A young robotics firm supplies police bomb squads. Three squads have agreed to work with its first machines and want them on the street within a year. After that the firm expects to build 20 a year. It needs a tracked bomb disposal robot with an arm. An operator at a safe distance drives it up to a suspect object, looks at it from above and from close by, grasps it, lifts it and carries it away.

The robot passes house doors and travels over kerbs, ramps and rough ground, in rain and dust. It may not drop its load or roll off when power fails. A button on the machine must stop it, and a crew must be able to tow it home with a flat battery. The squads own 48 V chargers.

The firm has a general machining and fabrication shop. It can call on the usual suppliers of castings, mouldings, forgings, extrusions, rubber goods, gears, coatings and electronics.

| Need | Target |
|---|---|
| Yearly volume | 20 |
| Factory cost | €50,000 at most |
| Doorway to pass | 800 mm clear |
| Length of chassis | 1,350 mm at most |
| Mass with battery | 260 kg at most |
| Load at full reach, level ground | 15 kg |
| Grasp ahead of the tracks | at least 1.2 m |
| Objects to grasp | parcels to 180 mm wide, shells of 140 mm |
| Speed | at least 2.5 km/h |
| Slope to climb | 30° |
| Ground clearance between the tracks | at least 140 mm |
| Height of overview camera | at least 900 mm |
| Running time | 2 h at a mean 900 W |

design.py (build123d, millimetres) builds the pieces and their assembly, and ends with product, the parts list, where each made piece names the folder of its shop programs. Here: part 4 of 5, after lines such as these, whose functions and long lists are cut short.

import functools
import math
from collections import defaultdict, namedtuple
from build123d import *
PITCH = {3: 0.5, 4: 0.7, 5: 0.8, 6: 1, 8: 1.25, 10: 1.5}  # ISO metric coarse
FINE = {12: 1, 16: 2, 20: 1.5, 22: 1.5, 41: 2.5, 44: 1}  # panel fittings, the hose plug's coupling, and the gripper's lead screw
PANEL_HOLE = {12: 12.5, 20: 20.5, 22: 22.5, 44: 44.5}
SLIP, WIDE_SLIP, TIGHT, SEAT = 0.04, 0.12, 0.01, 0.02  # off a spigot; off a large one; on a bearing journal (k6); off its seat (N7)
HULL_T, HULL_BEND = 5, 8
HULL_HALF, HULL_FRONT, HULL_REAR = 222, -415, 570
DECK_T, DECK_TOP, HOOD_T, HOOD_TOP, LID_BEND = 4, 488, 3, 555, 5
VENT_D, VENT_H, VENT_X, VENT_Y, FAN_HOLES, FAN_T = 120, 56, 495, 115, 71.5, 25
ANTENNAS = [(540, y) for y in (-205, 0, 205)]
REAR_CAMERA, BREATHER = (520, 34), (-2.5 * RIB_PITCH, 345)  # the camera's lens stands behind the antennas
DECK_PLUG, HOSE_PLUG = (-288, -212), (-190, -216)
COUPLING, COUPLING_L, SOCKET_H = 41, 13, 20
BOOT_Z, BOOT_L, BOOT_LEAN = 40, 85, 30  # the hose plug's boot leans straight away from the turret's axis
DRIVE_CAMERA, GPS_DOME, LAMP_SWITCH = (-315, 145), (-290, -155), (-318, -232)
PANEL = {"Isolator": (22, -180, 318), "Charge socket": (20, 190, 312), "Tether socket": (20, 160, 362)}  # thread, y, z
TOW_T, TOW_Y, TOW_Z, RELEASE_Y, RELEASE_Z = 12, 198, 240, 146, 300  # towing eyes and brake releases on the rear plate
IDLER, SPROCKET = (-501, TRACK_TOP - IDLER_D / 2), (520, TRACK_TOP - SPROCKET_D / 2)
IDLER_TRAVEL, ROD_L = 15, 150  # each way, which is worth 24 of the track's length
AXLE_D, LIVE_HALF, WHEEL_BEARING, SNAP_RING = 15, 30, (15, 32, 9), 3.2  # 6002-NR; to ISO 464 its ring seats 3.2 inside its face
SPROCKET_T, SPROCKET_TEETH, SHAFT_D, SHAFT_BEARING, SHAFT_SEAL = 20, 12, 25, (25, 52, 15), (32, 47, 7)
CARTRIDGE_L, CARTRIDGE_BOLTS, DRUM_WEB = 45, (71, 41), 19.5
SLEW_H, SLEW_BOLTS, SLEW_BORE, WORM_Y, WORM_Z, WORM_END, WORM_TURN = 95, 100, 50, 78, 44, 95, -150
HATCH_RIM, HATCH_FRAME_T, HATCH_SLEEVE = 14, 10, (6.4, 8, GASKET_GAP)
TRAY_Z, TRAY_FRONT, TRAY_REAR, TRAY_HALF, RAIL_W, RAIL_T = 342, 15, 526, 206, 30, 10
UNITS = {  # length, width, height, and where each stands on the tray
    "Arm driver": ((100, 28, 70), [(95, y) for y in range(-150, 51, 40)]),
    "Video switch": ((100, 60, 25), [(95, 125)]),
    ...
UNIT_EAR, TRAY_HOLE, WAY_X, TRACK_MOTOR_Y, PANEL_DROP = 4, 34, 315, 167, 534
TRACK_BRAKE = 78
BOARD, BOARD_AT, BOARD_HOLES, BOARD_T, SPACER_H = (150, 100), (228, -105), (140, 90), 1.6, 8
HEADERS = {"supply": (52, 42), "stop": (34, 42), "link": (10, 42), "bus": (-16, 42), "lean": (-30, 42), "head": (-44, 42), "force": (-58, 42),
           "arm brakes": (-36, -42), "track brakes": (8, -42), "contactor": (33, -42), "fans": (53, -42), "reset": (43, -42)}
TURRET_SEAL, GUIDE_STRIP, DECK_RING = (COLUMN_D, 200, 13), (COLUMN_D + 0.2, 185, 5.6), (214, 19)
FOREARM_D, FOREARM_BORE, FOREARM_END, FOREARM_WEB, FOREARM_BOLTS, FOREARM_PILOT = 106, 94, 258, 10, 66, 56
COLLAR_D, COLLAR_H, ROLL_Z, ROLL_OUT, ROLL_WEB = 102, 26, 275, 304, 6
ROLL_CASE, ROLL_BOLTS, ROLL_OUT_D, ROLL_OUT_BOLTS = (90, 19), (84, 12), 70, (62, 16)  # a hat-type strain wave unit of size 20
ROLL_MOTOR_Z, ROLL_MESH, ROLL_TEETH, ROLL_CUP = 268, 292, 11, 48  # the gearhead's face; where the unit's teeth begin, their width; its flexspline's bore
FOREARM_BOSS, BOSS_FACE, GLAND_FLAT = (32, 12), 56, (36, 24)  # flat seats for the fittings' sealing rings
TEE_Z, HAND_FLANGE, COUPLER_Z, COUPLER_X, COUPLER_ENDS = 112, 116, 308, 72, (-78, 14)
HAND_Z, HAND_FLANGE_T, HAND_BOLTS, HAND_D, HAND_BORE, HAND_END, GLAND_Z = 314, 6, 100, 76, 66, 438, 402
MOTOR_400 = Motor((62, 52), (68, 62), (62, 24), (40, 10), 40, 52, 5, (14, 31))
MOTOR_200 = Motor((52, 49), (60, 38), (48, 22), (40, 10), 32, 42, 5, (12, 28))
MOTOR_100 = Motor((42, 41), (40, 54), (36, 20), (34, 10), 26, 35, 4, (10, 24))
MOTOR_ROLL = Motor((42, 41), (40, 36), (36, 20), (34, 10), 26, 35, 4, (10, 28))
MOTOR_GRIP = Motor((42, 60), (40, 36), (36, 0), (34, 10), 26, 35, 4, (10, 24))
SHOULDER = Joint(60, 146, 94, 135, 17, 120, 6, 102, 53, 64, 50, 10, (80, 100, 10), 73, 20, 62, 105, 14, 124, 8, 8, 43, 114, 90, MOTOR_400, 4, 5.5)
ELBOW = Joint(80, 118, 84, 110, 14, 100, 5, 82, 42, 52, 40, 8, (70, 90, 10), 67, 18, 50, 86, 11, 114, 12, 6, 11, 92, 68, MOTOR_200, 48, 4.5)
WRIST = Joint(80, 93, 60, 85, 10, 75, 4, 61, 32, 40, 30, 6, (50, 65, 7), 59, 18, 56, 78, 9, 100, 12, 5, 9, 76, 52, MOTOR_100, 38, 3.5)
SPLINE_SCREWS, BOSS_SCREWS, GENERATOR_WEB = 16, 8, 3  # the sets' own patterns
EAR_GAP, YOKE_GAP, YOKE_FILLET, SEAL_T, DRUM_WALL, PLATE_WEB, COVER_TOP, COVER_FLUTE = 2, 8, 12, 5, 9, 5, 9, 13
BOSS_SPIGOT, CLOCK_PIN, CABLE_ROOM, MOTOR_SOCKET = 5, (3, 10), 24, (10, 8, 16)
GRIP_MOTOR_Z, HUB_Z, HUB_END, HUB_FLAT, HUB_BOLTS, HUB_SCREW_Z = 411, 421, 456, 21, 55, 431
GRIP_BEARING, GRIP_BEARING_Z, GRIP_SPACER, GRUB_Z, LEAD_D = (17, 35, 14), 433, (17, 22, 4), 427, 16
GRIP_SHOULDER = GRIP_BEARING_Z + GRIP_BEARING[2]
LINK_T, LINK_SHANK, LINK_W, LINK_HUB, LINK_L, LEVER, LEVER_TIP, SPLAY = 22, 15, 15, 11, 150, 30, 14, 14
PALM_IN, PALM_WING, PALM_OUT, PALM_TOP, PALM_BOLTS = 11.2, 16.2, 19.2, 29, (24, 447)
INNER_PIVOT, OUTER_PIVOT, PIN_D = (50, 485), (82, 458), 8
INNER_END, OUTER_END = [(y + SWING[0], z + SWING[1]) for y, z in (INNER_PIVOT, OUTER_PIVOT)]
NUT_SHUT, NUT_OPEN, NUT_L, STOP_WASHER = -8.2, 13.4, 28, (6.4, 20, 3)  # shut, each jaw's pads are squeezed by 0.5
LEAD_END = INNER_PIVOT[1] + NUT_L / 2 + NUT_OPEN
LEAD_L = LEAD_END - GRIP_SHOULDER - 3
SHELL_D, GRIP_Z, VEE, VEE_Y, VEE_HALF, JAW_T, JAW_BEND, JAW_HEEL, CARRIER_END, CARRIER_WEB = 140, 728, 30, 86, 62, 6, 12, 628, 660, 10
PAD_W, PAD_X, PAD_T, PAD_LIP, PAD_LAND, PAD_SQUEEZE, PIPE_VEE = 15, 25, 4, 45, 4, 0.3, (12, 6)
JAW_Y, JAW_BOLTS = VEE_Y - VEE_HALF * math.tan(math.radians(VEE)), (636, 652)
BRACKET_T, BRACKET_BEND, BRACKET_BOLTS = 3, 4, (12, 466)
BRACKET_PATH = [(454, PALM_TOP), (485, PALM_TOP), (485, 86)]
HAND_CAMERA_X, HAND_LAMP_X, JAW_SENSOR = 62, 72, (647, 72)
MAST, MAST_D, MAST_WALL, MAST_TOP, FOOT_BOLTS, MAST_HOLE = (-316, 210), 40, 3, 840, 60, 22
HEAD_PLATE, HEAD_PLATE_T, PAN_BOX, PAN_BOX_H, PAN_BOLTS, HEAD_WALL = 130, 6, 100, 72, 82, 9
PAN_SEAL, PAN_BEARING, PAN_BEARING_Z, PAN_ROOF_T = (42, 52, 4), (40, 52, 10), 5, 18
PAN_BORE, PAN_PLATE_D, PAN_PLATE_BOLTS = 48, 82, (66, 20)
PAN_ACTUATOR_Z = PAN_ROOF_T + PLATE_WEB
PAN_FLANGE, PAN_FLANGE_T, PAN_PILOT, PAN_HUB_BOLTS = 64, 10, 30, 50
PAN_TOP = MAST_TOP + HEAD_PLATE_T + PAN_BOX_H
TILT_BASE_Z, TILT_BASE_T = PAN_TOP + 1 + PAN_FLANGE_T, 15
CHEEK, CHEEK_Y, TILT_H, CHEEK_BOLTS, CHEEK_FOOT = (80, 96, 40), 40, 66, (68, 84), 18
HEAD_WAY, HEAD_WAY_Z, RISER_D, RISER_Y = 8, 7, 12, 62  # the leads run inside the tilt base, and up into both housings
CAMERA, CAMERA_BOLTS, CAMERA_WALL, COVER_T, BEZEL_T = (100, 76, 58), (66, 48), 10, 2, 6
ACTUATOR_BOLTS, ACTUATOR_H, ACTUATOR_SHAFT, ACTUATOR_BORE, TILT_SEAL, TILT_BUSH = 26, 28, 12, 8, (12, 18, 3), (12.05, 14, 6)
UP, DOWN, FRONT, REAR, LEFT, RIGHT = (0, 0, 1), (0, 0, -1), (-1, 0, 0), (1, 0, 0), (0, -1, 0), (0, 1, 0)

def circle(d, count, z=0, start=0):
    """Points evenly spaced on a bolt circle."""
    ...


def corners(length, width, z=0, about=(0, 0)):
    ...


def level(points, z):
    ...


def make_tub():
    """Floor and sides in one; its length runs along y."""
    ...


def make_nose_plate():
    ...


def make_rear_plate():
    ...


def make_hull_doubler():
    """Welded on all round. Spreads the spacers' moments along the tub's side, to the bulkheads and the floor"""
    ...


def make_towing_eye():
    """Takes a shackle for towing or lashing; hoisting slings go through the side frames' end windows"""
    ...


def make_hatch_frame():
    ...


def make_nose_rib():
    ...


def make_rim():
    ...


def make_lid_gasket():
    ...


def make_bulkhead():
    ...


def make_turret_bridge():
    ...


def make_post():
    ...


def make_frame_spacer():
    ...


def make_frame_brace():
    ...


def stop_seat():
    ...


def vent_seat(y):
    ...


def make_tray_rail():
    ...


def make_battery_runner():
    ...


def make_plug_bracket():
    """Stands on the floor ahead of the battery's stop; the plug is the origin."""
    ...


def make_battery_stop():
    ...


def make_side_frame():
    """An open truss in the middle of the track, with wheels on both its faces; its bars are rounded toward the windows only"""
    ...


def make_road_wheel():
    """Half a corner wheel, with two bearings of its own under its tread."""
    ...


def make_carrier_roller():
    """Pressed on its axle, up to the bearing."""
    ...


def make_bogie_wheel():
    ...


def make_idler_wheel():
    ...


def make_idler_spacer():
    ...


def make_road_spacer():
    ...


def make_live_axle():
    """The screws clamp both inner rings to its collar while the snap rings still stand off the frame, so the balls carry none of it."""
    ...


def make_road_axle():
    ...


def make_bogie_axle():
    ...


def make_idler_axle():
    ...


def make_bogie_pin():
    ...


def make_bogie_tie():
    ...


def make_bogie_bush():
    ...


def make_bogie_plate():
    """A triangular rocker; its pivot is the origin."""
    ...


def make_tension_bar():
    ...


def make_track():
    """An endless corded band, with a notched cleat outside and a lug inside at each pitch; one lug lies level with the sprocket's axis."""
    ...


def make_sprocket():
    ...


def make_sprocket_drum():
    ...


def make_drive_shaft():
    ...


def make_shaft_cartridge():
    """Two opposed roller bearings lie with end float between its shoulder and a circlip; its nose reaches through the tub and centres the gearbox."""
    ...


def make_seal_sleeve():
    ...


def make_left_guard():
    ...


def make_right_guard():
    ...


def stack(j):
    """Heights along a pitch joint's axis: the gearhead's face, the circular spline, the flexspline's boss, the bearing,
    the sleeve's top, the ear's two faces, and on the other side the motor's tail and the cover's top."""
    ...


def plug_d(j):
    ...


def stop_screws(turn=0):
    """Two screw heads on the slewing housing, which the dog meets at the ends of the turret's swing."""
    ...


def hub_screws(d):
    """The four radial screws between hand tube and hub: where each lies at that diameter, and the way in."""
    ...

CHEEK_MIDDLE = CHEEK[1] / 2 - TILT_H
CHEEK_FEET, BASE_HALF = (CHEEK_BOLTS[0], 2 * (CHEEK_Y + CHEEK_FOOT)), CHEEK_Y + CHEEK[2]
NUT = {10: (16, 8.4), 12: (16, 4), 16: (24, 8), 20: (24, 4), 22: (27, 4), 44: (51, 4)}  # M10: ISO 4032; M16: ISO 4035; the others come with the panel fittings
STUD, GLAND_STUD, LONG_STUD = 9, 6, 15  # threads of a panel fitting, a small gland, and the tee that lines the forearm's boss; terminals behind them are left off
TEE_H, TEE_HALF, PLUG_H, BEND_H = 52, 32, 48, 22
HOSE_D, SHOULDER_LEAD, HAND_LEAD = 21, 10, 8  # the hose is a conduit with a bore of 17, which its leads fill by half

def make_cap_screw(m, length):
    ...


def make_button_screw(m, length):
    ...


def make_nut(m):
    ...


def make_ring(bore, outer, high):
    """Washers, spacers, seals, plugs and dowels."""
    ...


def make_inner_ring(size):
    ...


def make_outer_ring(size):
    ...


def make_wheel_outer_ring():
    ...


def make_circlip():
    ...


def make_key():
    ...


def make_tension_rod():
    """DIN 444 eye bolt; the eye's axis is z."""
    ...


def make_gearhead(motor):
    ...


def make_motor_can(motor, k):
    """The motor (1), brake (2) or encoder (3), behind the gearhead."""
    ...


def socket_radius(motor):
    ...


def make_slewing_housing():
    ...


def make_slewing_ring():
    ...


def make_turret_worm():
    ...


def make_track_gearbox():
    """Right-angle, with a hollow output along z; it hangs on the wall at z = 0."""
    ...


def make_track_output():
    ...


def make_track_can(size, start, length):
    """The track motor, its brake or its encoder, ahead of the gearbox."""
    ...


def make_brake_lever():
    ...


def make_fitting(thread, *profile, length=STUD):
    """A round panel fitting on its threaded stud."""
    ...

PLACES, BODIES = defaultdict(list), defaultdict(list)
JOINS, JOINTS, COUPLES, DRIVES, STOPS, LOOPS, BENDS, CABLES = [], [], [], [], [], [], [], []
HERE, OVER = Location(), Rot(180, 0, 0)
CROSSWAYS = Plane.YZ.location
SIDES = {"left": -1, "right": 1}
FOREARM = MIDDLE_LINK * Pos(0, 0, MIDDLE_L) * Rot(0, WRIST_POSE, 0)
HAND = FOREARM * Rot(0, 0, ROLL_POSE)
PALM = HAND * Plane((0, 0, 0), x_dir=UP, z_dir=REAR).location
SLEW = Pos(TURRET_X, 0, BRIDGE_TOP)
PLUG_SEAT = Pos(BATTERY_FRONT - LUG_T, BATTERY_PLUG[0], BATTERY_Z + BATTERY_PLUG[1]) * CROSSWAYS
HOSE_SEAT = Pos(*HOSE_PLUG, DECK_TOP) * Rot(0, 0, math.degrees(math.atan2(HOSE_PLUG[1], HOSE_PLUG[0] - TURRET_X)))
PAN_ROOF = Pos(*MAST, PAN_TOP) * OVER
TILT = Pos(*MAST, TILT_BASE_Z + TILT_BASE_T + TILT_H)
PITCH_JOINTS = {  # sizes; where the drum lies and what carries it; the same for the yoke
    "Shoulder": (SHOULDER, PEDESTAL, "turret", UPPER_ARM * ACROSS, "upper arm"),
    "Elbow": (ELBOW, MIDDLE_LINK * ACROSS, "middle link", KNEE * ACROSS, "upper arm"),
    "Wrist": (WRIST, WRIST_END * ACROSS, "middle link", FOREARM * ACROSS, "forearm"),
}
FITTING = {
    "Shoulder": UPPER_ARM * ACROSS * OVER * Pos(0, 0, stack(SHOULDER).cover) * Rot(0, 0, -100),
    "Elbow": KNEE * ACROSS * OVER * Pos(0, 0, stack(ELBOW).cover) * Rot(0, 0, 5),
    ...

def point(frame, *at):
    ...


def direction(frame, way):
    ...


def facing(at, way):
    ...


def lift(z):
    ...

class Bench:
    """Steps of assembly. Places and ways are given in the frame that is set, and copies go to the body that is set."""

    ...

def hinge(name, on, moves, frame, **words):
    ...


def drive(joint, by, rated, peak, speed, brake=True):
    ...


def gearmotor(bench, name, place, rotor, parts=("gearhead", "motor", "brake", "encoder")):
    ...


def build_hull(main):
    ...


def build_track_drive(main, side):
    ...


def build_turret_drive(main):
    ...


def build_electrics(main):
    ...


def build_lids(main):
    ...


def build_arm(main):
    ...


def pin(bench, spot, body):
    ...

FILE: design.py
def build_gripper(main):
    motor = Bench("grip motor", HAND, "hand")
    motor.put("Grip motor plate", lift(GRIP_MOTOR_Z))
    gearhead, *_, shaft = gearmotor(motor, "Grip", lift(GRIP_MOTOR_Z), "lead screw", ("gearhead", "motor", "encoder"))
    motor.screws("Cap screw M4x12", circle(MOTOR_GRIP.bolts, 4, GRIP_MOTOR_Z + PLATE_WEB, 45))
    motor.put("Grip retainer")
    spindle = Bench("grip spindle", HAND, "lead screw")
    screw = spindle.put("Lead screw")
    inner, _ = spindle.bearing("Grip bearing", lift(GRIP_BEARING_Z), UP, "lead screw", "hand")
    JOINS.append([inner, screw, "press"])
    spindle.put("Grip spacer", lift(GRIP_SHOULDER))
    spindle.put("Lock nut M16", lift(GRIP_SHOULDER + GRIP_SPACER[2]))
    motor.take(spindle)
    motor.screws("Set screw M6x8", [(MOTOR_GRIP.shaft[0] / 2 + 7, 0, GRUB_Z)], REAR, "lead screw")
    bench = Bench("gripper", HAND, "hand")
    bench.put("Gripper hub")
    bench.take(motor, DOWN)
    bench.screws("Cap screw M4x16", circle(HUB_BOLTS, 4, GRIP_MOTOR_Z, 20), DOWN)
    nut = bench.put("Grip nut", HAND.inverse() * PALM * Pos(INNER_PIVOT[1], 0), body="grip nut")
    washer = bench.put("Stop washer", lift(LEAD_END), body="lead screw")
    bench.screws("Button screw M6x16", [(0, 0, LEAD_END + STOP_WASHER[2])], body="lead screw")
    bench.set(PALM)
    for turn, way, s in ((HERE, UP, 1), (OVER, DOWN, -1)):
        bench.put("Palm", turn, way)
        bench.screws("Button screw M6x20", [(PALM_BOLTS[1], y, s * PALM_TOP) for y in (-PALM_BOLTS[0], PALM_BOLTS[0])], way)
    turns = 360 / FINE[LEAD_D]
    hinge("grip", "hand", "lead screw", HAND * lift(GRIP_BEARING_Z), range=[-NUT_OPEN * turns, -NUT_SHUT * turns])
    STOPS.append({"joint": "grip", "at": -NUT_OPEN * turns, "between": [nut, washer]})
    JOINTS.append({"name": "grip nut", "type": "slide", "on": "hand", "moves": "grip nut", "at": point(HAND, 0, 0, INNER_PIVOT[1]), "axis": direction(HAND, UP)})
    COUPLES.append({"follows": "grip nut", "drive": "grip", "ratio": -1 / turns, "between": [nut, screw]})
    drive("grip", [gearhead, shaft], 5.9, 8, 420, brake=False)  # 380 N a jaw; the driver's current limit gives 510
    for side, turn, s in (("left", HERE, 1), ("right", OVER, -1)):
        finger, frame = f"{side} finger", PALM * turn
        for piece, (y, x) in (("Inner link", INNER_PIVOT), ("Outer link", OUTER_PIVOT)):
            name = f"{side} {piece.lower()}"
            bench.put(piece, turn * Pos(x, y) * Rot(0, 0, SPLAY), (0, s, 0), name)
            pin(bench, (x, s * y), "hand")
            hinge(name, "hand", name, frame * Pos(x, y))
        tip = Bench(finger, frame * Rot(-90, 0, 0), finger)
        carrier = tip.put("Jaw carrier", Rot(90, 0, 0))
        if side == "right":
            tip.put("Jaw sensor", Rot(90, 0, 0) * Pos(*JAW_SENSOR, -PALM_OUT) * OVER, RIGHT, glue=carrier)
        jaw = tip.put("Jaw", way=DOWN)
        tip.screws("Button screw M6x16", [(x, 0, JAW_Y) for x in JAW_BOLTS], DOWN)
        tip.several("Jaw pad", [Pos(0, y) * Rot(90, 0, 0) for y in (-PAD_X, PAD_X)], DOWN, glue=jaw)
        bench.take(tip, REAR)
        for y, x in (INNER_END, OUTER_END):
            pin(bench, (x, s * y), finger)
        hinge(finger, f"{side} inner link", finger, frame * Pos(*reversed(INNER_END)))
        LOOPS.append({"between": [finger, f"{side} outer link"], "at": point(frame, *reversed(OUTER_END), 0), "axis": direction(frame, UP)})
        LOOPS.append({"between": ["grip nut", f"{side} inner link"], "type": "slot", "at": point(frame, INNER_PIVOT[1], INNER_PIVOT[0] - LEVER, 0),
                      "axis": direction(frame, UP), "along": direction(frame, RIGHT)})
    for piece, high, turn in (("Hand lamp", HAND_LAMP_X, HERE), ("Hand camera", HAND_CAMERA_X, OVER)):
        bracket = Bench(piece.lower(), PALM * turn, "hand")
        bracket.put("Hand bracket")
        bracket.put(piece, Plane((BRACKET_PATH[1][0], 0, high), UP, REAR).location, REAR)
        bracket.screws("Cap screw M4x8", [(BRACKET_PATH[1][0] - BRACKET_T, y, high) for y in (-10, 10)], FRONT)
        bench.set(bracket.frame)
        bench.take(bracket)
        bench.screws("Cap screw M4x10", [(BRACKET_BOLTS[1], s * BRACKET_BOLTS[0], PALM_TOP + BRACKET_T) for s in (-1, 1)])
    main.set(HAND, "hand")
    main.take(bench)
    for at, way in hub_screws(HAND_D):
        main.screws("Button screw M5x12", [at], tuple(-way))
    main.set(PALM * Pos(GRIP_Z, 0), "shell")
    main.unit([("Shell body", HERE), ("Shell nose", HERE)], travel=400)
    JOINTS.append({"name": "shell", "type": "slide", "on": "hand", "moves": "shell", "at": point(main.frame, 0, 0, 0),
                   "axis": direction(main.frame, UP), "range": [0, 400], "loose": True})  # only the pads' friction holds it


def actuator(bench, name, shaft, wall, on, moves, turn, span):
    place = lift(wall)
    by = bench.unit([("Head actuator", place, on), (shaft, place * Rot(0, 0, turn), moves)])
    bench.screws("Button screw M3x10", corners(ACTUATOR_BOLTS, ACTUATOR_BOLTS, wall - PLATE_WEB), DOWN)
    hinge(name, on, moves, bench.frame * place, range=[-span, span])
    drive(name, by, 3, 6, 40, brake=False)


def build_head(main):
    pan, grub = Bench("camera head", PAN_ROOF), (ACTUATOR_SHAFT - SLIP / 2) / 2 + 7
    box = pan.put("Pan box")
    inner, outer = pan.bearing("Pan bearing", lift(PAN_BEARING_Z), DOWN, "head", "hull")
    JOINS.append([outer, box, "press"])
    pan.put("Pan seal", way=DOWN, press=box)
    pan.put("Pan hub", way=DOWN, body="head", press=inner)
    motor = Bench("pan motor", PAN_ROOF)
    motor.put("Pan motor plate", lift(PAN_ROOF_T))
    actuator(motor, "pan", "Pan actuator shaft", PAN_ACTUATOR_Z, "hull", "head", 0, 180)
    pan.take(motor)
    pan.screws("Cap screw M4x12", corners(*PAN_PLATE_BOLTS, PAN_ACTUATOR_Z))
    pan.set(Pos(*MAST, TILT_BASE_Z), "head")
    pan.screws("Set screw M4x8", [(grub, 0, -PAN_FLANGE_T / 2)], REAR)
    base = pan.put("Tilt base")
    pan.screws("Cap screw M4x16", circle(PAN_HUB_BOLTS, 4, TILT_BASE_T - 6, 45))
    for s in SIDES.values():
        pan.put("Base plug", facing((0, s * BASE_HALF, HEAD_WAY_Z), (0, -s, 0)), (0, s, 0), press=base)
    camera = Bench("camera", TILT * CROSSWAYS, "camera")
    length, wide, high = CAMERA
    housing = camera.put("Camera housing")
    camera.put("Tilt pin", facing((CAMERA_WALL - wide / 2, 0, 0), FRONT), FRONT, press=housing)
    camera.put("Zoom camera")
    camera.screws("Button screw M3x10", [(0, -high / 2, z) for z in (-20, 20)], LEFT)
    bezel = Bench("bezel", camera.frame, "camera")
    bezel.put("Camera window", lift(-length / 2), glue=bezel.put("Camera bezel", lift(-length / 2 - BEZEL_T)))
    camera.take(bezel, DOWN)
    camera.screws("Button screw M3x12", corners(*CAMERA_BOLTS, -length / 2 - BEZEL_T), DOWN)
    camera.put("Camera back", lift(length / 2))
    camera.screws("Button screw M3x8", corners(*CAMERA_BOLTS, length / 2 + COVER_T))
    for side, s in SIDES.items():
        bench = Bench(f"{side} tilt housing", TILT * Plane((0, s * CHEEK_Y, 0), (-s, 0, 0), (0, s, 0)).location, "head")
        wall = bench.put("Tilt housing" if side == "right" else "Bush housing")
        if side == "right":
            actuator(bench, "tilt", "Head actuator shaft", HEAD_WALL, "head", "camera", -90, 90)
        else:
            bench.put("Tilt bush", lift(TILT_SEAL[2]), press=wall)
        bench.put("Tilt seal", way=DOWN, press=wall)
        bench.put("Tilt cover", Pos(0, CHEEK_MIDDLE, CHEEK[2]))
        bench.screws("Button screw M3x8", corners(*CHEEK_BOLTS, CHEEK[2] + COVER_T, (0, CHEEK_MIDDLE)))
        camera.take(bench, (s, 0, 0))
    camera.screws("Set screw M4x8", [((wide - CAMERA_WALL) / 2, -grub, 0)], LEFT)
    pan.take(camera)
    pan.screws("Cap screw M4x16", corners(*CHEEK_FEET, 6), DOWN)
    main.set(Pos(*MAST, MAST_TOP), "hull")
    main.take(pan)
    main.screws("Cap screw M4x16", corners(PAN_BOLTS, PAN_BOLTS), DOWN)


def build_robot():
    main = Bench("robot")
    build_hull(main)
    for side in SIDES:
        build_track_drive(main, side)
    build_turret_drive(main)
    build_electrics(main)
    build_lids(main)
    build_head(main)
    build_arm(main)
    build_gripper(main)
    wire_hull()
    wire_mast()
    wire_arm()
    return main.steps


# ================================================================ Cables
LIVE, RETURN, POWER, SIGNAL, HOSE = "red rubber", "black rubber", "orange rubber", "grey rubber", "#3a3d20 rubber"


def on(body, frame, *points):
    return [(body, Vector(point(frame, *p))) for p in points]


def enter(d, finish, through):
    CABLES.append({"d": d, "finish": finish, "through": [[body, [round(v, 2) for v in at], [round(v, 4) for v in way.normalized()]] for body, at, way in through]})


def lead(d, finish, stops):
    """Runs straight from stop to stop, and rounds each corner to over three diameters."""
    points = [at for _, at in stops]
    ways = [(b - a).normalized() for a, b in zip(points, points[1:])]
    through = [(*stops[0], ways[0])]
    for (body, at), a, b in zip(stops[1:], ways, ways[1:]):
        back = 3.5 * d * math.tan(math.radians(a.get_angle(b)) / 2)
        through += [(body, at - a * back, a), (body, at + b * back, b)]
    enter(d, finish, [*through, (*stops[-1], ways[-1])])


def hose(d, finish, stops):
    """Hangs freely through the stops; the first two and the last two lie in line with its fittings."""
    points = [at for _, at in stops]
    ways = [(b - a).normalized() for a, b in zip(points, points[1:])]
    middle = [a + b for a, b in zip(ways[1:-2], ways[2:-1])]
    enter(d, finish, [(*stop, way) for stop, way in zip(stops, [ways[0], ways[0], *middle, ways[-1], ways[-1]])])


def terminal(name, k=0, along=0):
    (_, _, high), spots = UNITS[name]
    return spots[k][0] + along, spots[k][1], TRAY_Z + HULL_T + high + 8


def header(name):
    x, y = HEADERS[name]
    return BOARD_AT[0] + x, BOARD_AT[1] + y, TRAY_Z + HULL_T + SPACER_H + BOARD_T


def wire(d, finish, start, high, *rest):
    """In the hull: up from a terminal to the height of its loom, by the points (x, y) at that height, then by those in space."""
    flat, last = [p for p in rest if len(p) == 2], [p for p in rest if len(p) == 3]
    lead(d, finish, on("hull", HERE, start, *level([start, *flat, last[0]], high), *last))


def to_panel(piece, aside=0):
    _, y, z = PANEL[piece]
    return (PANEL_DROP, y + aside, z), (HULL_REAR + HULL_T - STUD, y + aside, z)


def to_battery(aside, above):
    return [tuple(point(PLUG_SEAT, aside, above, -STUD - back)) for back in (34, 0)]


def wire_hull():
    wire(8, LIVE, terminal("Fuse holder", 0, -8), 450, *to_battery(5, -2))
    wire(8, LIVE, terminal("Fuse holder", 0, 8), 450, *to_panel("Isolator", 5))
    wire(8, LIVE, terminal("Contactor", 0, -10), 460, *to_panel("Isolator", -5))
    wire(8, LIVE, terminal("Contactor", 0, 10), 474, terminal("Bus bar", 0, 10))
    wire(8, LIVE, terminal("Contactor", 0, -10), 484, terminal("Bus bar", 0, 5))
    wire(8, RETURN, terminal("Bus bar"), 462, *to_battery(-5, -2))
    socket, plug = to_panel("Charge socket"), to_battery(0, 6)
    lead(6, POWER, on("hull", HERE, *socket[::-1], *level([socket[0], plug[0]], 432), *plug))
    for k, s in enumerate(SIDES.values()):
        wire(4, LIVE, terminal("Bus bar", 0, 5), 436, terminal("Converter", k, 30))
        wire(4, RETURN, terminal("Bus bar"), 424 - 6 * k, terminal("Converter", k, 20))
        wire(10, POWER, terminal("Bus bar", 0, -10), 488 - 50 * k, terminal("Track driver", k, 8))
        y, top = s * TRACK_MOTOR_Y, SPROCKET[1]
        wire(8, POWER, terminal("Track driver", k, -8), 430, (WAY_X + 8, y, top + 44), (WAY_X + 60, y, top + 44))
        wire(4, SIGNAL, terminal("Track driver", k, -30), 415, (WAY_X - 10, y - 6, top + 60), (WAY_X - 32, y - 6, top + 50), (WAY_X - 32, y - 6, top + 30))
        wire(4, SIGNAL, header("track brakes"), 440 + 62 * k, (WAY_X - 4, y + 6, top + 39))
        fan = tuple(point(vent_seat(s * VENT_Y), -37, -22, -HOOD_T - FAN_T))
        wire(3, SIGNAL, header("fans"), 508, fan)
        wire(4, POWER, terminal("Fuse block", 0, -9 + 3 * k), 408, terminal("Radio", k, 30))
        lead(3, RETURN, on("hull", Pos(0, s * RELEASE_Y, RELEASE_Z), (WAY_X + 2, 0, 0), (HULL_REAR + HULL_T - STUD, 0, 0)))  # the brake release's pull cable
    wire(5, POWER, terminal("Converter", 0, -25), 404, header("supply"))
    wire(6, POWER, terminal("Converter", 1, -20), 416, terminal("Fuse block", 0, -12))
    wire(4, POWER, terminal("Fuse block", 0, -3), 402, terminal("Video switch", 0, 28))
    for k, along in enumerate((12, 4, -16, -28)):  # each camera's lead takes up a fused pair of its own in the video switch's plug
        wire(3, POWER, terminal("Fuse block", 0, 3 * k), 406 + 3 * k, terminal("Video switch", 0, along))
    wire(4, SIGNAL, header("contactor"), 446, terminal("Contactor"))
    relay, button = terminal("Safety relay", 0, 12), [point(stop_seat(), 0, 0, -STUD - back) for back in (30, 0)]
    lead(5, SIGNAL, on("hull", HERE, relay, (*relay[:2], button[0][2]), *button))
    for start, high, along in ((header("stop"), 430, -12), (header("reset"), 436, -6), (terminal("Converter", 0, -15), 424, 0), (terminal("Contactor", 0, 4), 442, 6)):
        wire(4, SIGNAL, start, high, terminal("Safety relay", 0, along))
    wire(4, SIGNAL, header("link"), 420, terminal("Radio", 0, -30))
    wire(3, SIGNAL, header("lean"), 392, terminal("Tilt sensor"))  # passes under the looms, between the radio's leads
    wire(4, SIGNAL, terminal("Video switch", 0, 20), 410, terminal("Radio", 1, -30))
    wire(5, SIGNAL, terminal("Radio", 0, 15), 496, *to_panel("Tether socket", -4))
    wire(5, SIGNAL, terminal("Video switch", 0, 16), 490, *to_panel("Tether socket", 4))
    bus = [terminal("Track driver", 1, 30), terminal("Track driver", 0, 30), header("bus"), *[terminal("Arm driver", k, 26) for k in range(6)]]
    for k, (a, b) in enumerate(zip(bus, bus[1:])):
        wire(4, SIGNAL, a, 444 if k else 480, b)
    for k in range(6):
        wire(6, POWER, terminal("Bus bar", 0, -5), 470 + 2 * k, terminal("Arm driver", k, 8))
    under_hood, under_deck = HOOD_TOP - STUD, DECK_TOP - STUD
    for spot, k, along in zip(ANTENNAS, (0, 0, 1), (-15, 0, 0)):
        wire(3, RETURN, terminal("Radio", k, along), 516, (*spot, under_hood))
    wire(4, SIGNAL, terminal("Video switch", 0, 12), 498, (*REAR_CAMERA, under_hood))
    wire(4, SIGNAL, terminal("Video switch", 0, -28), 450, (*DRIVE_CAMERA, under_deck))
    wire(3, RETURN, terminal("Radio", 0, -38), 462, (20, -155), (*GPS_DOME, under_deck))
    wire(3, POWER, terminal("Fuse block", 0, 12), 436, (-20, 100), (-120, -180), (-318, -180), (*LAMP_SWITCH, under_deck))
    (front, y), contacts = DECK_PLUG, [tuple(point(HOSE_SEAT, *at)) for at in circle(28, 12, -STUD)]
    start = terminal("Arm driver", 0, -20)
    lead(SHOULDER_LEAD, POWER, on("hull", HERE, start, (*start[:2], 468), (-245, -170, 438), (front, y, 438), (front, y, under_deck)))
    for k, phases in enumerate((ELBOW.phases, *[WRIST.phases] * 3), 1):
        wire(phases, POWER, terminal("Arm driver", k, -20), 450 + 2 * k, contacts.pop())
        wire(3, SIGNAL, terminal("Arm driver", k, -28), 440 + 2 * k, contacts.pop())
    wire(4, SIGNAL, terminal("Video switch", 0, 4), 462, contacts.pop())
    wire(3, SIGNAL, header("force"), 438, contacts.pop())
    wire(3, POWER, (LAMP_SWITCH[0] + 3, LAMP_SWITCH[1], under_deck), 455, (-310, -190), (-215, -190), contacts.pop())
    tail = SLEW * Rot(0, 0, WORM_TURN) * Pos(WORM_END + sum(length for _, length in MOTOR_200[:3]), WORM_Y, WORM_Z)
    wire(6, POWER, terminal("Arm driver", 5, -20), 448, (-200, -135), tuple(point(tail, 5, 0, MOTOR_200.encoder[0] / 2)))
    for end in (contacts.pop(), (front, y + 6, under_deck), tuple(point(tail, -10, 0, MOTOR_200.brake[0] / 2))):
        wire(4, SIGNAL, header("arm brakes"), 430, (-150, -180), end)


def wire_mast():
    """One lead ends at the pan actuator. Two go on through its hollow shaft and the tilt base: to the right for the tilt actuator,
    and to the left and through the hollow tilt pin for the camera. They twist along the mast and the pin."""
    x, y = MAST
    wire(4, SIGNAL, header("head"), 456, (20, 150), (x, y + 6.5, MAST_TOP + 8), (x, y + 12, PAN_TOP - PAN_ACTUATOR_Z - ACTUATOR_H))
    base, axis = Pos(x, y, TILT_BASE_Z), TILT_BASE_T + TILT_H
    to_actuator = on("head", base, (0, RISER_Y, axis - 41))
    to_camera = on("head", base, (0, -RISER_Y, axis)) + on("camera", TILT, (0, -22, 0))
    for start, high, s, end in ((header("head"), 450, 1, to_actuator), (terminal("Video switch", 0, -16), 444, -1, to_camera)):
        rise = on("hull", HERE, start, *level([start, (20, 150), (x, y + 1.8 * s)], high))
        lead(3, SIGNAL, rise + on("head", base, (0, 1.8 * s, HEAD_WAY_Z), (0, s * RISER_Y, HEAD_WAY_Z)) + end)


def wire_joint(name):
    """The hybrid cable's jacket ends in the fitting. Its twisted phases, and above them the lead of brake and encoder, each lie
    in one loose turn, which winds and unwinds like a clock spring, and end in a keyed plug on the motor's tail."""
    j, frame, drum_body, _, body = PITCH_JOINTS[name]
    s, frame, aside = stack(j), frame * OVER, -1.5
    for d, finish, entry, x, z in ((j.phases, POWER, -3.5, -3.5, s.tail + 4), (3, SIGNAL, 4, j.phases / 2 - 2, s.tail + 12)):
        bend, wall = 3.1 * d, (j.cover_bore - d) / 2 - 0.3
        turn = (wall ** 2 - (x + bend) ** 2 - aside ** 2) / (2 * (wall + aside))  # the radius by which it reaches the wall
        touch = Vector(x + bend, aside + turn).normalized()
        stops = [(body, (entry, aside, s.cover + 15), DOWN), (body, (x, aside, z + bend), DOWN), (body, (x + bend, aside, z), REAR),
                 (body, (touch.X * wall, touch.Y * wall, z), (-touch.Y, touch.X, 0)), (body, (0, wall, z), FRONT),
                 (drum_body, (-(wall + socket_radius(j.motor)) / 2 - 1, (wall - socket_radius(j.motor)) / 2, z), LEFT),
                 (drum_body, (-MOTOR_SOCKET[0] / 2, -socket_radius(j.motor), z), (1, -0.2, 0))]
        enter(d, finish, [(rides, Vector(point(frame, *at)), Vector(direction(frame, way))) for rides, at, way in stops])


def wire_arm():
    def port(body, name, s, high=TEE_H):
        return on(body, FITTING[name], (s * 12, 0, high), (s * (TEE_HALF - 4), 0, high))

    def plug(mouth):
        return on("hull", mouth, (0, 0, 0), (0, 0, 12))

    for name in PITCH_JOINTS:
        wire_joint(name)
    # Slack: at the ends of the turret's and the shoulder's ranges the hose needs 1,040 from its boot.
    # The shoulder's lead has 530, and needs 500 for bends of 3.5 diameters, even if its gland does not swivel.
    # The shoulder and its lead swing by inside the hose's boot, and under its arch.
    loop = [(-294, -218, 594), (-305, -234, 633), (-280, -237, 710), (-144, -183, 703), (-122, -188, 662), (-146, -207, 624)]
    hose(SHOULDER_LEAD, HOSE, [*plug(Pos(*DECK_PLUG, DECK_TOP + PLUG_H)), *on("turret", HERE, *loop), *port("upper arm", "Shoulder", 1, BEND_H)[::-1]])
    arch = [*on("hull", HERE, (-165, -272, 667), (-117, -227, 730)), *on("upper arm", HERE, (68, -55, 865), (-72, -80, 1011), (-239, -168, 1090))]
    hose(HOSE_D, HOSE, [*plug(HOSE_SEAT * lift(BOOT_Z) * Rot(0, BOOT_LEAN, 0) * lift(BOOT_L)), *arch, *port("upper arm", "Elbow", 1)[::-1]])
    hose(HOSE_D, HOSE, [*port("upper arm", "Elbow", -1), *on("middle link", HERE, (-439, -189, 1266), (-544, -80, 1252), (-607, -78, 1283), (-659, -185, 1390)),
                        *port("forearm", "Wrist", 1)[::-1]])
    hose(HOSE_D, HOSE, [*port("forearm", "Wrist", -1), *on("forearm", HERE, (-786, -170, 1461), (-797, -123, 1443)), *port("forearm", "Forearm", 1)[::-1]])
    tail = ROLL_MOTOR_Z - sum(length for _, length in MOTOR_ROLL[:4])
    lead(5, POWER, on("forearm", FOREARM, (-3, -FOREARM_D / 2 - 30, TEE_Z), (-3, -8, TEE_Z), (-3, -8, tail)))
    back, front = [COUPLER_Z + end for end in COUPLER_ENDS]
    loop = [(-24, -106, 205), (-24, -102, 268), (0, -84, 293), (28, -63, 270), (43, -50, 221)]  # 370 of it wrap the forearm at full roll
    hose(HAND_LEAD, HOSE, [*port("forearm", "Forearm", -1), *on("forearm", FOREARM, *loop),
                   *on("hand", HAND, (63, -22, 199), (COUPLER_X, 0, back - 4), (COUPLER_X, 0, back))])
    hose(HAND_LEAD, HOSE, [*on("hand", HAND, (COUPLER_X, 0, front), (COUPLER_X, 0, front + 6)), *port("hand", "Hand", 1, BEND_H)[::-1]])
    out, face = GLAND_FLAT[0] + BEND_H, BRACKET_PATH[1][0]
    lead(4, POWER, on("hand", HAND, (out, 0, GLAND_Z), (MOTOR_GRIP.gearhead[0] / 2, 0, GLAND_Z)))
    lead(3, RETURN, on("hand", HAND, (out + 1.5, 0, GLAND_Z), (out + 1.5, 0, GLAND_Z + 26), (HAND_LAMP_X, 32, face - 15), (HAND_LAMP_X, 32, face + 15), (HAND_LAMP_X, 17, face + 15)))
    (z, y), top = JAW_SENSOR, PALM_OUT + 3
    hose(2.5, RETURN, [*on("hand", HAND, (out - 1.5, 0, GLAND_Z), (out - 1.5, 0, GLAND_Z + 20), (42, 36, face - 35), (26, INNER_PIVOT[0], face)),
                       *on("right inner link", HAND, (14, 62, face + 50), (16, 74, face + 100)),
                       *on("right finger", HAND, (28, y + 24, z - 24), (top, y + 14, z), (top, y + 8, z))])
    # The camera's lead goes round the gearhead inside the tube, and out by a gland of its own.
    inside = [(out, 0), (27, 0), (21, 19), (0, 29), (-21, 19), (-27, 0), (-HAND_CAMERA_X - 4, 0)]
    lead(3, RETURN, on("hand", HAND, *level(inside, GLAND_Z), (-HAND_CAMERA_X, 24, face - 30), (-HAND_CAMERA_X, 24, face)))


def from_the_hull_out(joints, body="hull"):
    return [found for joint in joints if joint["on"] == body for found in (joint, *from_the_hull_out(joints, joint["moves"]))]


# ================================================================ The parts list
OLIVE, GREY, BLACK = "#868a4c paint", "#454842 paint", "black plastic"
SHEET, BAR_STOCK, SHAFT_STEEL, STAINLESS = "aluminium 5052-H32", "aluminium 6061-T6", "alloy steel 42CrMo4", "stainless steel 304"
JOINT_NAMES = ("Shoulder", "Elbow", "Wrist")
ENCODER = "battery-free multi-turn absolute encoder"
MADE = {
    (SHEET, OLIVE): ["Tub", "Nose plate", "Rear plate", "Nose rib", "Rim", "Bulkhead", "Deck", "Hood", "Deck cheek", "Hood cheek", "Seam rib", "Mast pad",
                     "Deck lug", "Hood lug", "Rear lug", "Battery stop", "Frame brace", "Jaw", "Hand bracket", "Head plate", "Tilt cover", "Camera bezel", "Camera back",
                     "Battery runner", "Plug bracket", "Tray rail", "Hatch frame", "Battery hatch", "Hull doubler", "Towing eye"],
    (SHEET, GREY): ["Left guard", "Right guard"],
    (SHEET, "aluminium"): ["Tray", "Battery strap"],
    (BAR_STOCK, OLIVE): ["Post", "Frame spacer", "Vent cap", "Turret plate", "Pedestal", "Elbow drum", "Wrist drum", "Arm tube", "Knee tube", "Elbow neck",
                         "Wrist neck", "Forearm", "Roll motor plate", "Roll collar", "Hand tube", "Gripper hub", "Palm", "Jaw carrier", "Mast foot",
                         "Mast tube", "Pan box", "Tilt base", "Tilt housing", "Camera housing", "Bush housing", "Pan hub", "Vent upstand", "Roll flange",
                         "Deck ring", "Forearm boss", *[f"{name} {part}" for name in JOINT_NAMES for part in ("yoke", "idle cap", "cover")]],
    (BAR_STOCK, GREY): ["Side frame", "Road wheel", "Carrier roller", "Bogie wheel", "Idler wheel", "Sprocket drum", "Shaft cartridge"],
    (BAR_STOCK, "aluminium"): ["Idler spacer", "Road spacer", "Turret bridge", "Turret column", "Grip motor plate", "Grip retainer", "Pan motor plate",
                               *[f"{name} {part}" for name in JOINT_NAMES for part in ("motor plate", "sleeve")]],
    ("aluminium 7075-T6", OLIVE): ["Inner link", "Outer link", *[f"{name} drive cap" for name in JOINT_NAMES]],
    (SHAFT_STEEL, GREY): ["Sprocket"],
    (SHAFT_STEEL, "zinc steel"): ["Live axle", "Road axle", "Bogie axle", "Idler axle", "Bogie tie", "Turret dog"],
    (SHAFT_STEEL, "blackened steel"): ["Drive shaft", "Lead screw"],
    ("mild steel S235", GREY): ["Bogie plate", "Tension bar"],
    (STAINLESS, "stainless steel"): ["Bogie pin", "Seal sleeve", "Finger pin"],
    ("phosphor bronze", "bronze"): ["Bogie bush", "Grip nut"],
    ("rubber EPDM", "black rubber"): ["Jaw pad"],
    ("foam", "black rubber"): ["Lid gasket", "Seam gasket", "Hatch gasket", "Battery pad"],
    ("FR4", "green plastic"): ["Controller board"],
}


def thread(male, m, start, way, length):
    return {"male": male, "d": m, "pitch": {**PITCH, **FINE}[m], "from": list(start), "to": list(Vector(start) + Vector(way) * length)}


def tapped(points, way, m, depth):
    return [thread(False, m, p, way, depth) for p in points]


def stud(m, length=STUD):
    return [thread(True, m, (0, 0, 0), DOWN, length)]


def bought(name, grams, finish="steel", material="steel", **words):
    return {"bought": name, "grams": grams, "finish": finish, "material": material, **words}

def parts_list():
    pieces = {name: {"folder": name.lower().replace(" ", "_"), "material": material, "finish": finish}
              for (material, finish), names in MADE.items() for name in names}
    pieces["Lead screw"]["threads"] = [thread(True, LEAD_D, (0, 0, LEAD_END), DOWN, LEAD_L)]
    pieces["Grip nut"]["threads"] = [thread(False, LEAD_D, (-NUT_L / 2, 0, 0), REAR, NUT_L)]
    standards = {"Cap screw": "ISO4762", "Button screw": "ISO7380", "Set screw": "ISO4026", "Nut": "ISO4032", "Lock nut": "ISO4035"}  # cap screws 12.9 in black zinc flake
    for name in PLACES:
        kind, _, size = name.rpartition(" ")
        if kind in standards:
            pieces[name] = {"bought": f"{standards[kind]} {size}" + " with thread-locking patch" * (kind != "Nut"),
                            "finish": "blackened steel" if kind == "Cap screw" else "stainless steel"}
    motors = {"Shoulder": (MOTOR_400, 400, 10, (900, 1250, 450, 40, 60)), "Elbow": (MOTOR_200, 200, 10, (480, 360, 260, 40, 40)),
              "Wrist": (MOTOR_100, 100, 10, (270, 390, 120, 30, 25)), "Roll": (MOTOR_ROLL, 60, 4, (260, 250, 120, 30, 25)),
              "Grip": (MOTOR_GRIP, 60, 43, (440, 250, 0, 30, 25))}
    for name, (motor, watts, ratio, masses) in motors.items():
        sold = f"brushless servo motor 48 V {watts} W with planetary gearbox {ratio}:1, {ENCODER}" + " and 24 V spring brake" * bool(masses[2])
        for part, grams, finish in zip(("gearhead", "motor", "brake", "encoder", "motor shaft"), masses, ("steel", "black paint", "zinc steel", BLACK, "steel")):
            if grams:
                pieces[f"{name} {part}"] = bought(sold, grams, finish)
        pieces[f"{name} gearhead"]["threads"] = tapped(circle(motor.bolts, 4, start=45), DOWN, motor.m, 10)
        pieces[f"{name} motor shaft"]["threads"] = tapped([(0, 0, motor.shaft[1])], DOWN, 4, 10)
    for name, j, size, masses, number, ring in (("Shoulder", SHOULDER, 40, (760, 380, 560), 6816, 75), ("Elbow", ELBOW, 32, (410, 190, 290), 6814, 67),
                                                ("Wrist", WRIST, 25, (190, 100, 130), 6810, 26)):
        for part, grams in zip(("circular spline", "flexspline", "wave generator"), masses):
            pieces[f"{name} {part}"] = bought(f"strain wave gear set size {size}, 120:1, with Oldham hub", grams)
        pieces[f"{name} flexspline"]["threads"] = tapped(circle(j.boss_bolts, BOSS_SCREWS, j.length), DOWN, j.boss_m, 14)
        for part in ("inner", "outer"):
            pieces[f"{name} bearing {part} ring"] = bought("thin ball bearing {}-2RS, {} x {} x {}".format(number, *j.bearing), ring)
        pieces[f"{name} seal"] = bought(f"radial shaft seal NBR {j.bearing[0] + 5} x {j.bearing[1]} x {SEAL_T}", 12, "black rubber", "rubber NBR")
        pieces[f"{name} plug"] = bought(f"end cap NBR {plug_d(j)} x 7", 20, OLIVE, "rubber NBR")
    for name, sold, grams in (("Wheel", "ball bearing 6002-2RS-NR with snap ring, 15 x 32 x 9", 16), ("Shaft", "cylindrical roller bearing NJ205, 25 x 52 x 15", 70),
                              ("Grip", "double-row angular contact ball bearing 3003-2RS, 17 x 35 x 14", 28),
                              ("Pan", "double-row angular contact ball bearing 3808-2RS, 40 x 52 x 10", 22)):
        pieces.update({f"{name} bearing {part} ring": bought(sold, grams) for part in ("inner", "outer")})
    slew = f"slewing worm gearbox 3 inch 62:1 with brushless servo motor 48 V 200 W, planetary 15:1, {ENCODER} and 24 V spring brake"
    track = "brushless servo motor 48 V 750 W with hollow-shaft hypoid gearbox 30:1, encoder and 24 V spring brake with hand release"
    roll = "strain wave reducer unit size 20, 100:1, hat type, with crossed roller bearing for 187 N m"
    head, shell = "worm servo actuator 24 V 10 W, 450:1, hollow shaft, CAN", "inert training shell 140"
    pieces.update({
        "Slewing housing": bought(slew, 6500, GREY, threads=tapped(circle(SLEW_BOLTS, 6), UP, 10, 20) + tapped(stop_screws(WORM_TURN), DOWN, 10, 22)),
        "Slewing ring": bought(slew, 4600, threads=tapped(circle(SLEW_BOLTS, 6, SLEW_H), DOWN, 10, 20)),
        "Turret worm": bought(slew, 850), "Turret gearhead": bought(slew, 600), "Turret motor": bought(slew, 360, "black paint"),
        "Turret brake": bought(slew, 260, "zinc steel"), "Turret encoder": bought(slew, 40, BLACK),
        "Track gearbox": bought(track, 3900, "aluminium", threads=tapped(corners(*CARTRIDGE_BOLTS), DOWN, 8, 18)),
        "Track motor": bought(track, 2700, "black paint"), "Track brake": bought(track, 800, "zinc steel"),
        "Track encoder": bought(track, 120, BLACK), "Track output": bought(track, 560), "Brake lever": bought(track, 10, "zinc steel"),
        "Roll reducer": bought(roll, 340), "Roll wave generator": bought(roll, 110),
        "Roll output": bought(roll, 360, threads=tapped(circle(*ROLL_OUT_BOLTS, ROLL_OUT - ROLL_Z), DOWN, 3, 9)),
        "Head actuator": bought(head, 240, "black paint", threads=tapped(corners(ACTUATOR_BOLTS, ACTUATOR_BOLTS), UP, 3, 7)),
        "Head actuator shaft": bought(head, 24), "Pan actuator shaft": bought(head, 30),
        "Shell body": bought(shell, 2600, "#33361c paint", "ABS", prop=True), "Shell nose": bought(shell, 400, "#c0281e paint", "ABS", prop=True),
        "Track": bought("endless rubber track with steel cords, 120 wide, 68 pitches of 38.5", 5600, "black rubber", "rubber NR"),
        "Lid bush": bought("flanged rubber bush with steel sleeve, 6.6 x 14 x 9", 4, "black rubber", "rubber EPDM"),
        "Vent filter": bought("open-cell air filter foam 20 ppi, 71 x 15", 2, "black rubber", "foam"),
        "Turret plug": bought("blanking plug 10 x 6", 0.5, BLACK, "HDPE"), "Axle washer": bought("thick washer DIN 7349 8.4 x 21 x 4", 9, "zinc steel"),
        "E-clip": {"bought": "DIN6799 6"}, "Tilt pin": bought("hollow dowel 12 m6 x 8 x 22", 11, "stainless steel", STAINLESS),
        "Clocking pin": bought("spring pin ISO 8752 3 x 10", 0.4), "Base plug": bought("sealing plug 8 x 6", 0.3, BLACK, "HDPE"),
        "Grip spacer": bought("spacer ring 17 x 22 x 4", 5), "Stop washer": bought("washer 6.4 x 20 x 3", 7, "zinc steel"),
        "Pan seal": bought("radial shaft seal NBR 42 x 52 x 4", 5, "black rubber", "rubber NBR"),
        "Tilt seal": bought("radial shaft seal NBR 12 x 18 x 3", 1, "black rubber", "rubber NBR"),
        "Shaft seal": bought("radial shaft seal NBR 32 x 47 x 7", 12, "black rubber", "rubber NBR"),
        "Turret seal": bought("radial shaft seal NBR {} x {} x {}".format(*TURRET_SEAL), 110, "black rubber", "rubber NBR"),
        "Guide strip": bought("rod guide ring of filled PTFE, 180 x 185 x 5.6", 18, BLACK, "PTFE"),
        "Circlip": bought("internal circlip DIN 472 52 x 2", 9, "blackened steel", "spring steel", flexible=True),
        "Hatch sleeve": bought("spacer sleeve {} x {} x {}".format(*HATCH_SLEEVE), 0.6, "stainless steel", STAINLESS),
        "Release handle": bought("sealed pull knob with turn lock and pull cable, M12 bush", 45, "red plastic", "PA6", threads=stud(12)),
        "Key": bought("parallel key DIN 6885 A 8 x 7 x 32", 13), "End washer": bought("washer 10.5 x 40 x 4", 36, "zinc steel"),
        "Support ring": bought("support washer DIN 988 15 x 21 x 1.5", 2), "Board spacer": bought("nylon spacer 3.2 x 6 x 8", 0.2, "white plastic", "PA6"),
        **{f"{name} grommet": bought(f"cable grommet for a hole of {d}", d / 10, "black rubber", "rubber EPDM")
           for name, d in (("Tray", TRAY_HOLE), ("Mast", MAST_HOLE))},
        **{f"Panel nut M{m}": bought(f"serrated panel lock nut M{m} x {FINE[m]}", m / 3, "chrome", "brass", threads=tapped([(0, 0, 0)], UP, m, NUT[m][1]))
           for m in PANEL_HOLE},
        "Tilt bush": bought("plain bush 12 x 14 x 6", 2, "bronze", "sintered bronze"),
        "Tension rod": bought(f"stainless eye bolt DIN 444 LB M10 x {ROD_L}", 105, "stainless steel", STAINLESS,
                              threads=[{"male": True, "d": 10, "pitch": 1.5, "from": [20, 0, 0], "to": [ROD_L, 0, 0]}]),
        "Battery": bought("slide-in LiFePO4 battery 48 V 50 Ah with handles, protection board, thermistor and fused charging port", 31000, "#24508c plastic", "ABS"),
        "Arm driver": bought("servo driver 48 V 15 A, 30 A peak, CAN", 300, "black paint", "aluminium"),
        "Track driver": bought("servo driver 48 V 30 A, 60 A peak, CAN", 600, "black paint", "aluminium"),
        "Converter": bought("isolated DC converter 48 V 240 W, set to 24 V or 12 V", 450, "aluminium", "aluminium"),
        "Radio": bought("radio modem 12 V 8 W", 350, "aluminium", "aluminium"), "Video switch": bought("video switch and encoder 12 V 6 W", 200, "aluminium", "aluminium"),
        "Contactor": bought("contactor 48 V 150 A, coil 24 V, with precharge resistor and mirror contact", 400, BLACK, "PA6"),
        "Fuse holder": bought("fuse holder with 80 A fuse", 80, "red plastic", "PA6"), "Bus bar": bought("covered distribution block 150 A, two feeds, a fuse in each way", 200, BLACK, "PA6"),
        "Fuse block": bought("covered fuse block 12 V 30 A with return bar, eight blade fuses: 2 x 2 A, 6 x 1 A", 110, BLACK, "PA6"),
        "Safety relay": bought("safety relay 24 V 6 A, two channels, with monitored reset and contactor feedback", 200, "yellow plastic", "PA6"),
        "Tilt sensor": bought("two-axis tilt sensor with gyro, 24 V, CAN", 90, BLACK, "PA6"),
        "Battery plug": bought("floating blind-mate battery plug 58 V 100 A with charging pins, M22", 90, BLACK, "PA6", threads=stud(22)),
        "Drain valve": bought("one-way drain plug M12", 5, BLACK, "PA6", threads=stud(12)),
        "Fan": bought("fan 80 mm 24 V 4 W with guard", 85, BLACK, "PBT-GF30"),
        "Antenna": bought("whip antenna 890 long on M12 base", 125, "dark grey paint", threads=stud(12)),
        "Short antenna": bought("whip antenna 600 long on M12 base", 110, "dark grey paint", threads=stud(12)),
        "Hose socket": bought("keyed jam-nut socket MIL-DTL-38999 25-4, M44, 8 contacts of 13 A and 48 of 7.5 A", 90, "#3d3a22 paint", "aluminium",
                              threads=[*stud(44), thread(True, COUPLING, (0, 0, SOCKET_H), DOWN, COUPLING_L)]),
        "Hose plug": bought("keyed plug MIL-DTL-38999 25-4 with coupling nut and 30 degree conduit boot", 170, "#3d3a22 paint", "aluminium",
                            threads=tapped([(0, 0, SOCKET_H - COUPLING_L)], UP, COUPLING, COUPLING_L)),
        "Deck plug": bought("keyed round connector, M20 socket with cable plug", 160, "#3d3a22 paint", "aluminium", threads=stud(20)),
        "Bullet camera": bought("sealed bullet camera 12 V 2 W with lamp ring, M12 stem", 190, OLIVE, "aluminium", threads=stud(12)),
        "Satellite antenna": bought("GNSS dome antenna, M12 stud", 70, "white plastic", "ASA", threads=stud(12)),
        "Lamp switch": bought("sealed toggle switch 12 V 5 A, M12 bush", 25, threads=stud(12)),
        "Warning sign": bought("self-adhesive sign 160 x 80 x 1: Tracks draw hands in. Press stop and turn isolator off before reaching in", 35, "#f0b800 paint", "aluminium"),
        "Breather": bought("membrane breather M12", 5, BLACK, "PA6", threads=stud(12)),
        "Stop button": bought("emergency stop button 24 V 6 A, two break contacts, M22", 70, "red plastic", "PA6", threads=stud(22)),
        "Isolator": bought("battery isolator switch 48 V 100 A, M22", 120, BLACK, "PA6", threads=stud(22)),
        "Charge socket": bought("capped charging socket 58 V 20 A, M20", 60, "#3d3a22 paint", "aluminium", threads=stud(20)),
        "Tether socket": bought("capped data socket, M20", 50, "#3d3a22 paint", "aluminium", threads=stud(20)),
        "Hose tee": bought("swivel conduit tee M20 for conduit of 21", 90, OLIVE, "aluminium", threads=stud(20)),
        "Reducing hose tee": bought("long-thread swivel tee M20 for conduit of 21, one end with a gland for a cable of 8", 95, OLIVE, "aluminium", threads=stud(20, LONG_STUD)),
        "Hose bend": bought("swivel cable gland M20, 90 degrees", 70, "chrome", "brass", threads=stud(20)),
        "Cable bend": bought("swivel cable gland M12, 90 degrees, with a second gland for two thin leads", 35, OLIVE, "brass", threads=stud(12, GLAND_STUD)),
        "Camera gland": bought("cable gland M12 for a lead of 3", 12, OLIVE, "brass", threads=stud(12, GLAND_STUD)),
        "Jaw sensor": bought("bonded strain sensor for the grip force with built-in two-wire amplifier, 24 V, 4 to 20 mA, 16 x 6", 3, OLIVE, "aluminium"),
        "Coupler": bought("keyed in-line connector on M6 stud", 150, OLIVE, "aluminium", threads=stud(6)),
        "Hand camera": bought("sealed camera 12 V 2 W with lens guard", 220, OLIVE, "aluminium", threads=tapped(circle(20, 2, start=90), UP, 4, 9)),
        "Hand lamp": bought("sealed LED lamp 12 V 3 W", 60, OLIVE, "aluminium", threads=tapped(circle(20, 2, start=90), UP, 4, 9)),
        "Zoom camera": bought("zoom camera block 12 V 4 W", 190, BLACK, "aluminium", threads=tapped([(0, -24, z) for z in (-20, 20)], RIGHT, 3, 7)),
        "Camera window": bought("glass window 54 x 46 x 2", 12, "clear", "glass"),
    })
    return pieces


def copies(name, piece):
    return [place * piece for place in PLACES[name]]


if __name__ == "__main__":
    order = build_robot()
    assembly = Compound(children=[
        *copies("Tub", make_tub()),  # Tub
        *copies("Post", make_post()),  # Post
        *copies("Bulkhead", make_bulkhead()),  # Bulkhead
        *copies("Battery stop", make_battery_stop()),  # Battery stop
        *copies("Battery runner", make_battery_runner()),  # Battery runner
        *copies("Plug bracket", make_plug_bracket()),  # Plug bracket
        *copies("Tray rail", make_tray_rail()),  # Tray rail
        *copies("Hatch frame", make_hatch_frame()),  # Hatch frame
        *copies("Nose plate", make_nose_plate()),  # Nose plate
        *copies("Rear plate", make_rear_plate()),  # Rear plate
        *copies("Nose rib", make_nose_rib()),  # Nose rib
        *copies("Hull doubler", make_hull_doubler()),  # Hull doubler
        *copies("Towing eye", make_towing_eye()),  # Towing eye
        *copies("Frame spacer", make_frame_spacer()),  # Frame spacer
        *copies("Frame brace", make_frame_brace()),  # Frame brace
        *copies("Rim", make_rim()),  # Rim
        *copies("Lid gasket", make_lid_gasket()),  # Lid gasket
        *copies("Breather", make_fitting(12, (17, 0), (17, 8, 1))),  # Breather
        *copies("Drain valve", make_fitting(12, (19, 0), (19, 6, 1))),  # Drain valve
        *copies("Battery plug", make_fitting(22, (44, 0), (44, 4), (36, 4), (36, 28, 3))),  # Battery plug
        *copies("Panel nut M12", make_nut(12)),  # Panel nut M12
        *copies("Stop button", make_fitting(22, (30, 0), (30, 14), (40, 14, 1), (40, 30, 6))),  # Stop button
        *copies("Isolator", make_fitting(22, (42, 0), (42, 10, 1), (26, 10), (26, 32, 3))),  # Isolator
        *copies("Panel nut M22", make_nut(22)),  # Panel nut M22
        *copies("Charge socket", make_fitting(20, (34, 0), (34, 4), (30, 4), (30, 24, 2))),  # Charge socket
        *copies("Tether socket", make_fitting(20, (30, 0), (30, 4), (26, 4), (26, 20, 2))),  # Tether socket
        *copies("Release handle", make_fitting(12, (19, 0), (19, 4), (9, 4), (9, 16), (24, 18), (24, 28, 2))),  # Release handle
        *copies("Panel nut M20", make_nut(20)),  # Panel nut M20
        *copies("Drive shaft", make_drive_shaft()),  # Drive shaft
        *copies("Shaft bearing inner ring", make_inner_ring(SHAFT_BEARING)),  # Shaft bearing inner ring
        *copies("Shaft bearing outer ring", make_outer_ring(SHAFT_BEARING)),  # Shaft bearing outer ring
        *copies("Key", make_key()),  # Key
        *copies("Shaft cartridge", make_shaft_cartridge()),  # Shaft cartridge
        *copies("Circlip", make_circlip()),  # Circlip
        *copies("Shaft seal", make_ring(*SHAFT_SEAL)),  # Shaft seal
        *copies("Track gearbox", make_track_gearbox()),  # Track gearbox
        *copies("Track motor", make_track_can(80, 75, 112)),  # Track motor
        *copies("Track brake", make_track_can(TRACK_BRAKE, 187, 36)),  # Track brake
        *copies("Brake lever", make_brake_lever()),  # Brake lever
        *copies("Track encoder", make_track_can(60, 223, 22)),  # Track encoder
        *copies("Track output", make_track_output()),  # Track output
        *copies("Cap screw M8x30", make_cap_screw(8, 30)),  # Cap screw M8x30
        *copies("Seal sleeve", make_seal_sleeve()),  # Seal sleeve
        *copies("Sprocket drum", make_sprocket_drum()),  # Sprocket drum
        *copies("Sprocket", make_sprocket()),  # Sprocket
        *copies("End washer", make_ring(10.5, 40, 4)),  # End washer
        *copies("Cap screw M10x25", make_cap_screw(10, 25)),  # Cap screw M10x25
        *copies("Side frame", make_side_frame()),  # Side frame
        *copies("Wheel bearing inner ring", make_inner_ring(WHEEL_BEARING)),  # Wheel bearing inner ring
        *copies("Wheel bearing outer ring", make_wheel_outer_ring()),  # Wheel bearing outer ring
        *copies("Live axle", make_live_axle()),  # Live axle
        *copies("Road wheel", make_road_wheel()),  # Road wheel
        *copies("Road axle", make_road_axle()),  # Road axle
        *copies("Road spacer", make_road_spacer()),  # Road spacer
        *copies("Axle washer", make_ring(8.4, 21, 4)),  # Axle washer
        *copies("Button screw M8x20", make_button_screw(8, 20)),  # Button screw M8x20
        *copies("Carrier roller", make_carrier_roller()),  # Carrier roller
        *copies("Bogie bush", make_bogie_bush()),  # Bogie bush
        *copies("Bogie plate", make_bogie_plate()),  # Bogie plate
        *copies("Bogie tie", make_bogie_tie()),  # Bogie tie
        *copies("Bogie wheel", make_bogie_wheel()),  # Bogie wheel
        *copies("Bogie axle", make_bogie_axle()),  # Bogie axle
        *copies("Button screw M6x20", make_button_screw(6, 20)),  # Button screw M6x20
        *copies("Bogie pin", make_bogie_pin()),  # Bogie pin
        *copies("Tension bar", make_tension_bar()),  # Tension bar
        *copies("Idler axle", make_idler_axle()),  # Idler axle
        *copies("Support ring", make_ring(AXLE_D, 21, 1.5)),  # Support ring
        *copies("Idler wheel", make_idler_wheel()),  # Idler wheel
        *copies("Idler spacer", make_idler_spacer()),  # Idler spacer
        *copies("Tension rod", make_tension_rod()),  # Tension rod
        *copies("Nut M10", make_nut(10)),  # Nut M10
        *copies("Button screw M10x25", make_button_screw(10, 25)),  # Button screw M10x25
        *copies("Button screw M10x40", make_button_screw(10, 40)),  # Button screw M10x40
        *copies("Left guard", make_left_guard()),  # Left guard
        *copies("Track", make_track()),  # Track
        *copies("Right guard", make_right_guard()),  # Right guard
        *copies("Turret bridge", make_turret_bridge()),  # Turret bridge
        *copies("Slewing housing", make_slewing_housing()),  # Slewing housing
        *copies("Slewing ring", make_slewing_ring()),  # Slewing ring
        *copies("Turret worm", make_turret_worm()),  # Turret worm
        *copies("Turret gearhead", make_gearhead(MOTOR_200)),  # Turret gearhead
        *copies("Turret motor", make_motor_can(MOTOR_200, 1)),  # Turret motor
        *copies("Turret brake", make_motor_can(MOTOR_200, 2)),  # Turret brake
        *copies("Turret encoder", make_motor_can(MOTOR_200, 3)),  # Turret encoder
        *copies("Cap screw M10x30", make_cap_screw(10, 30)),  # Cap screw M10x30
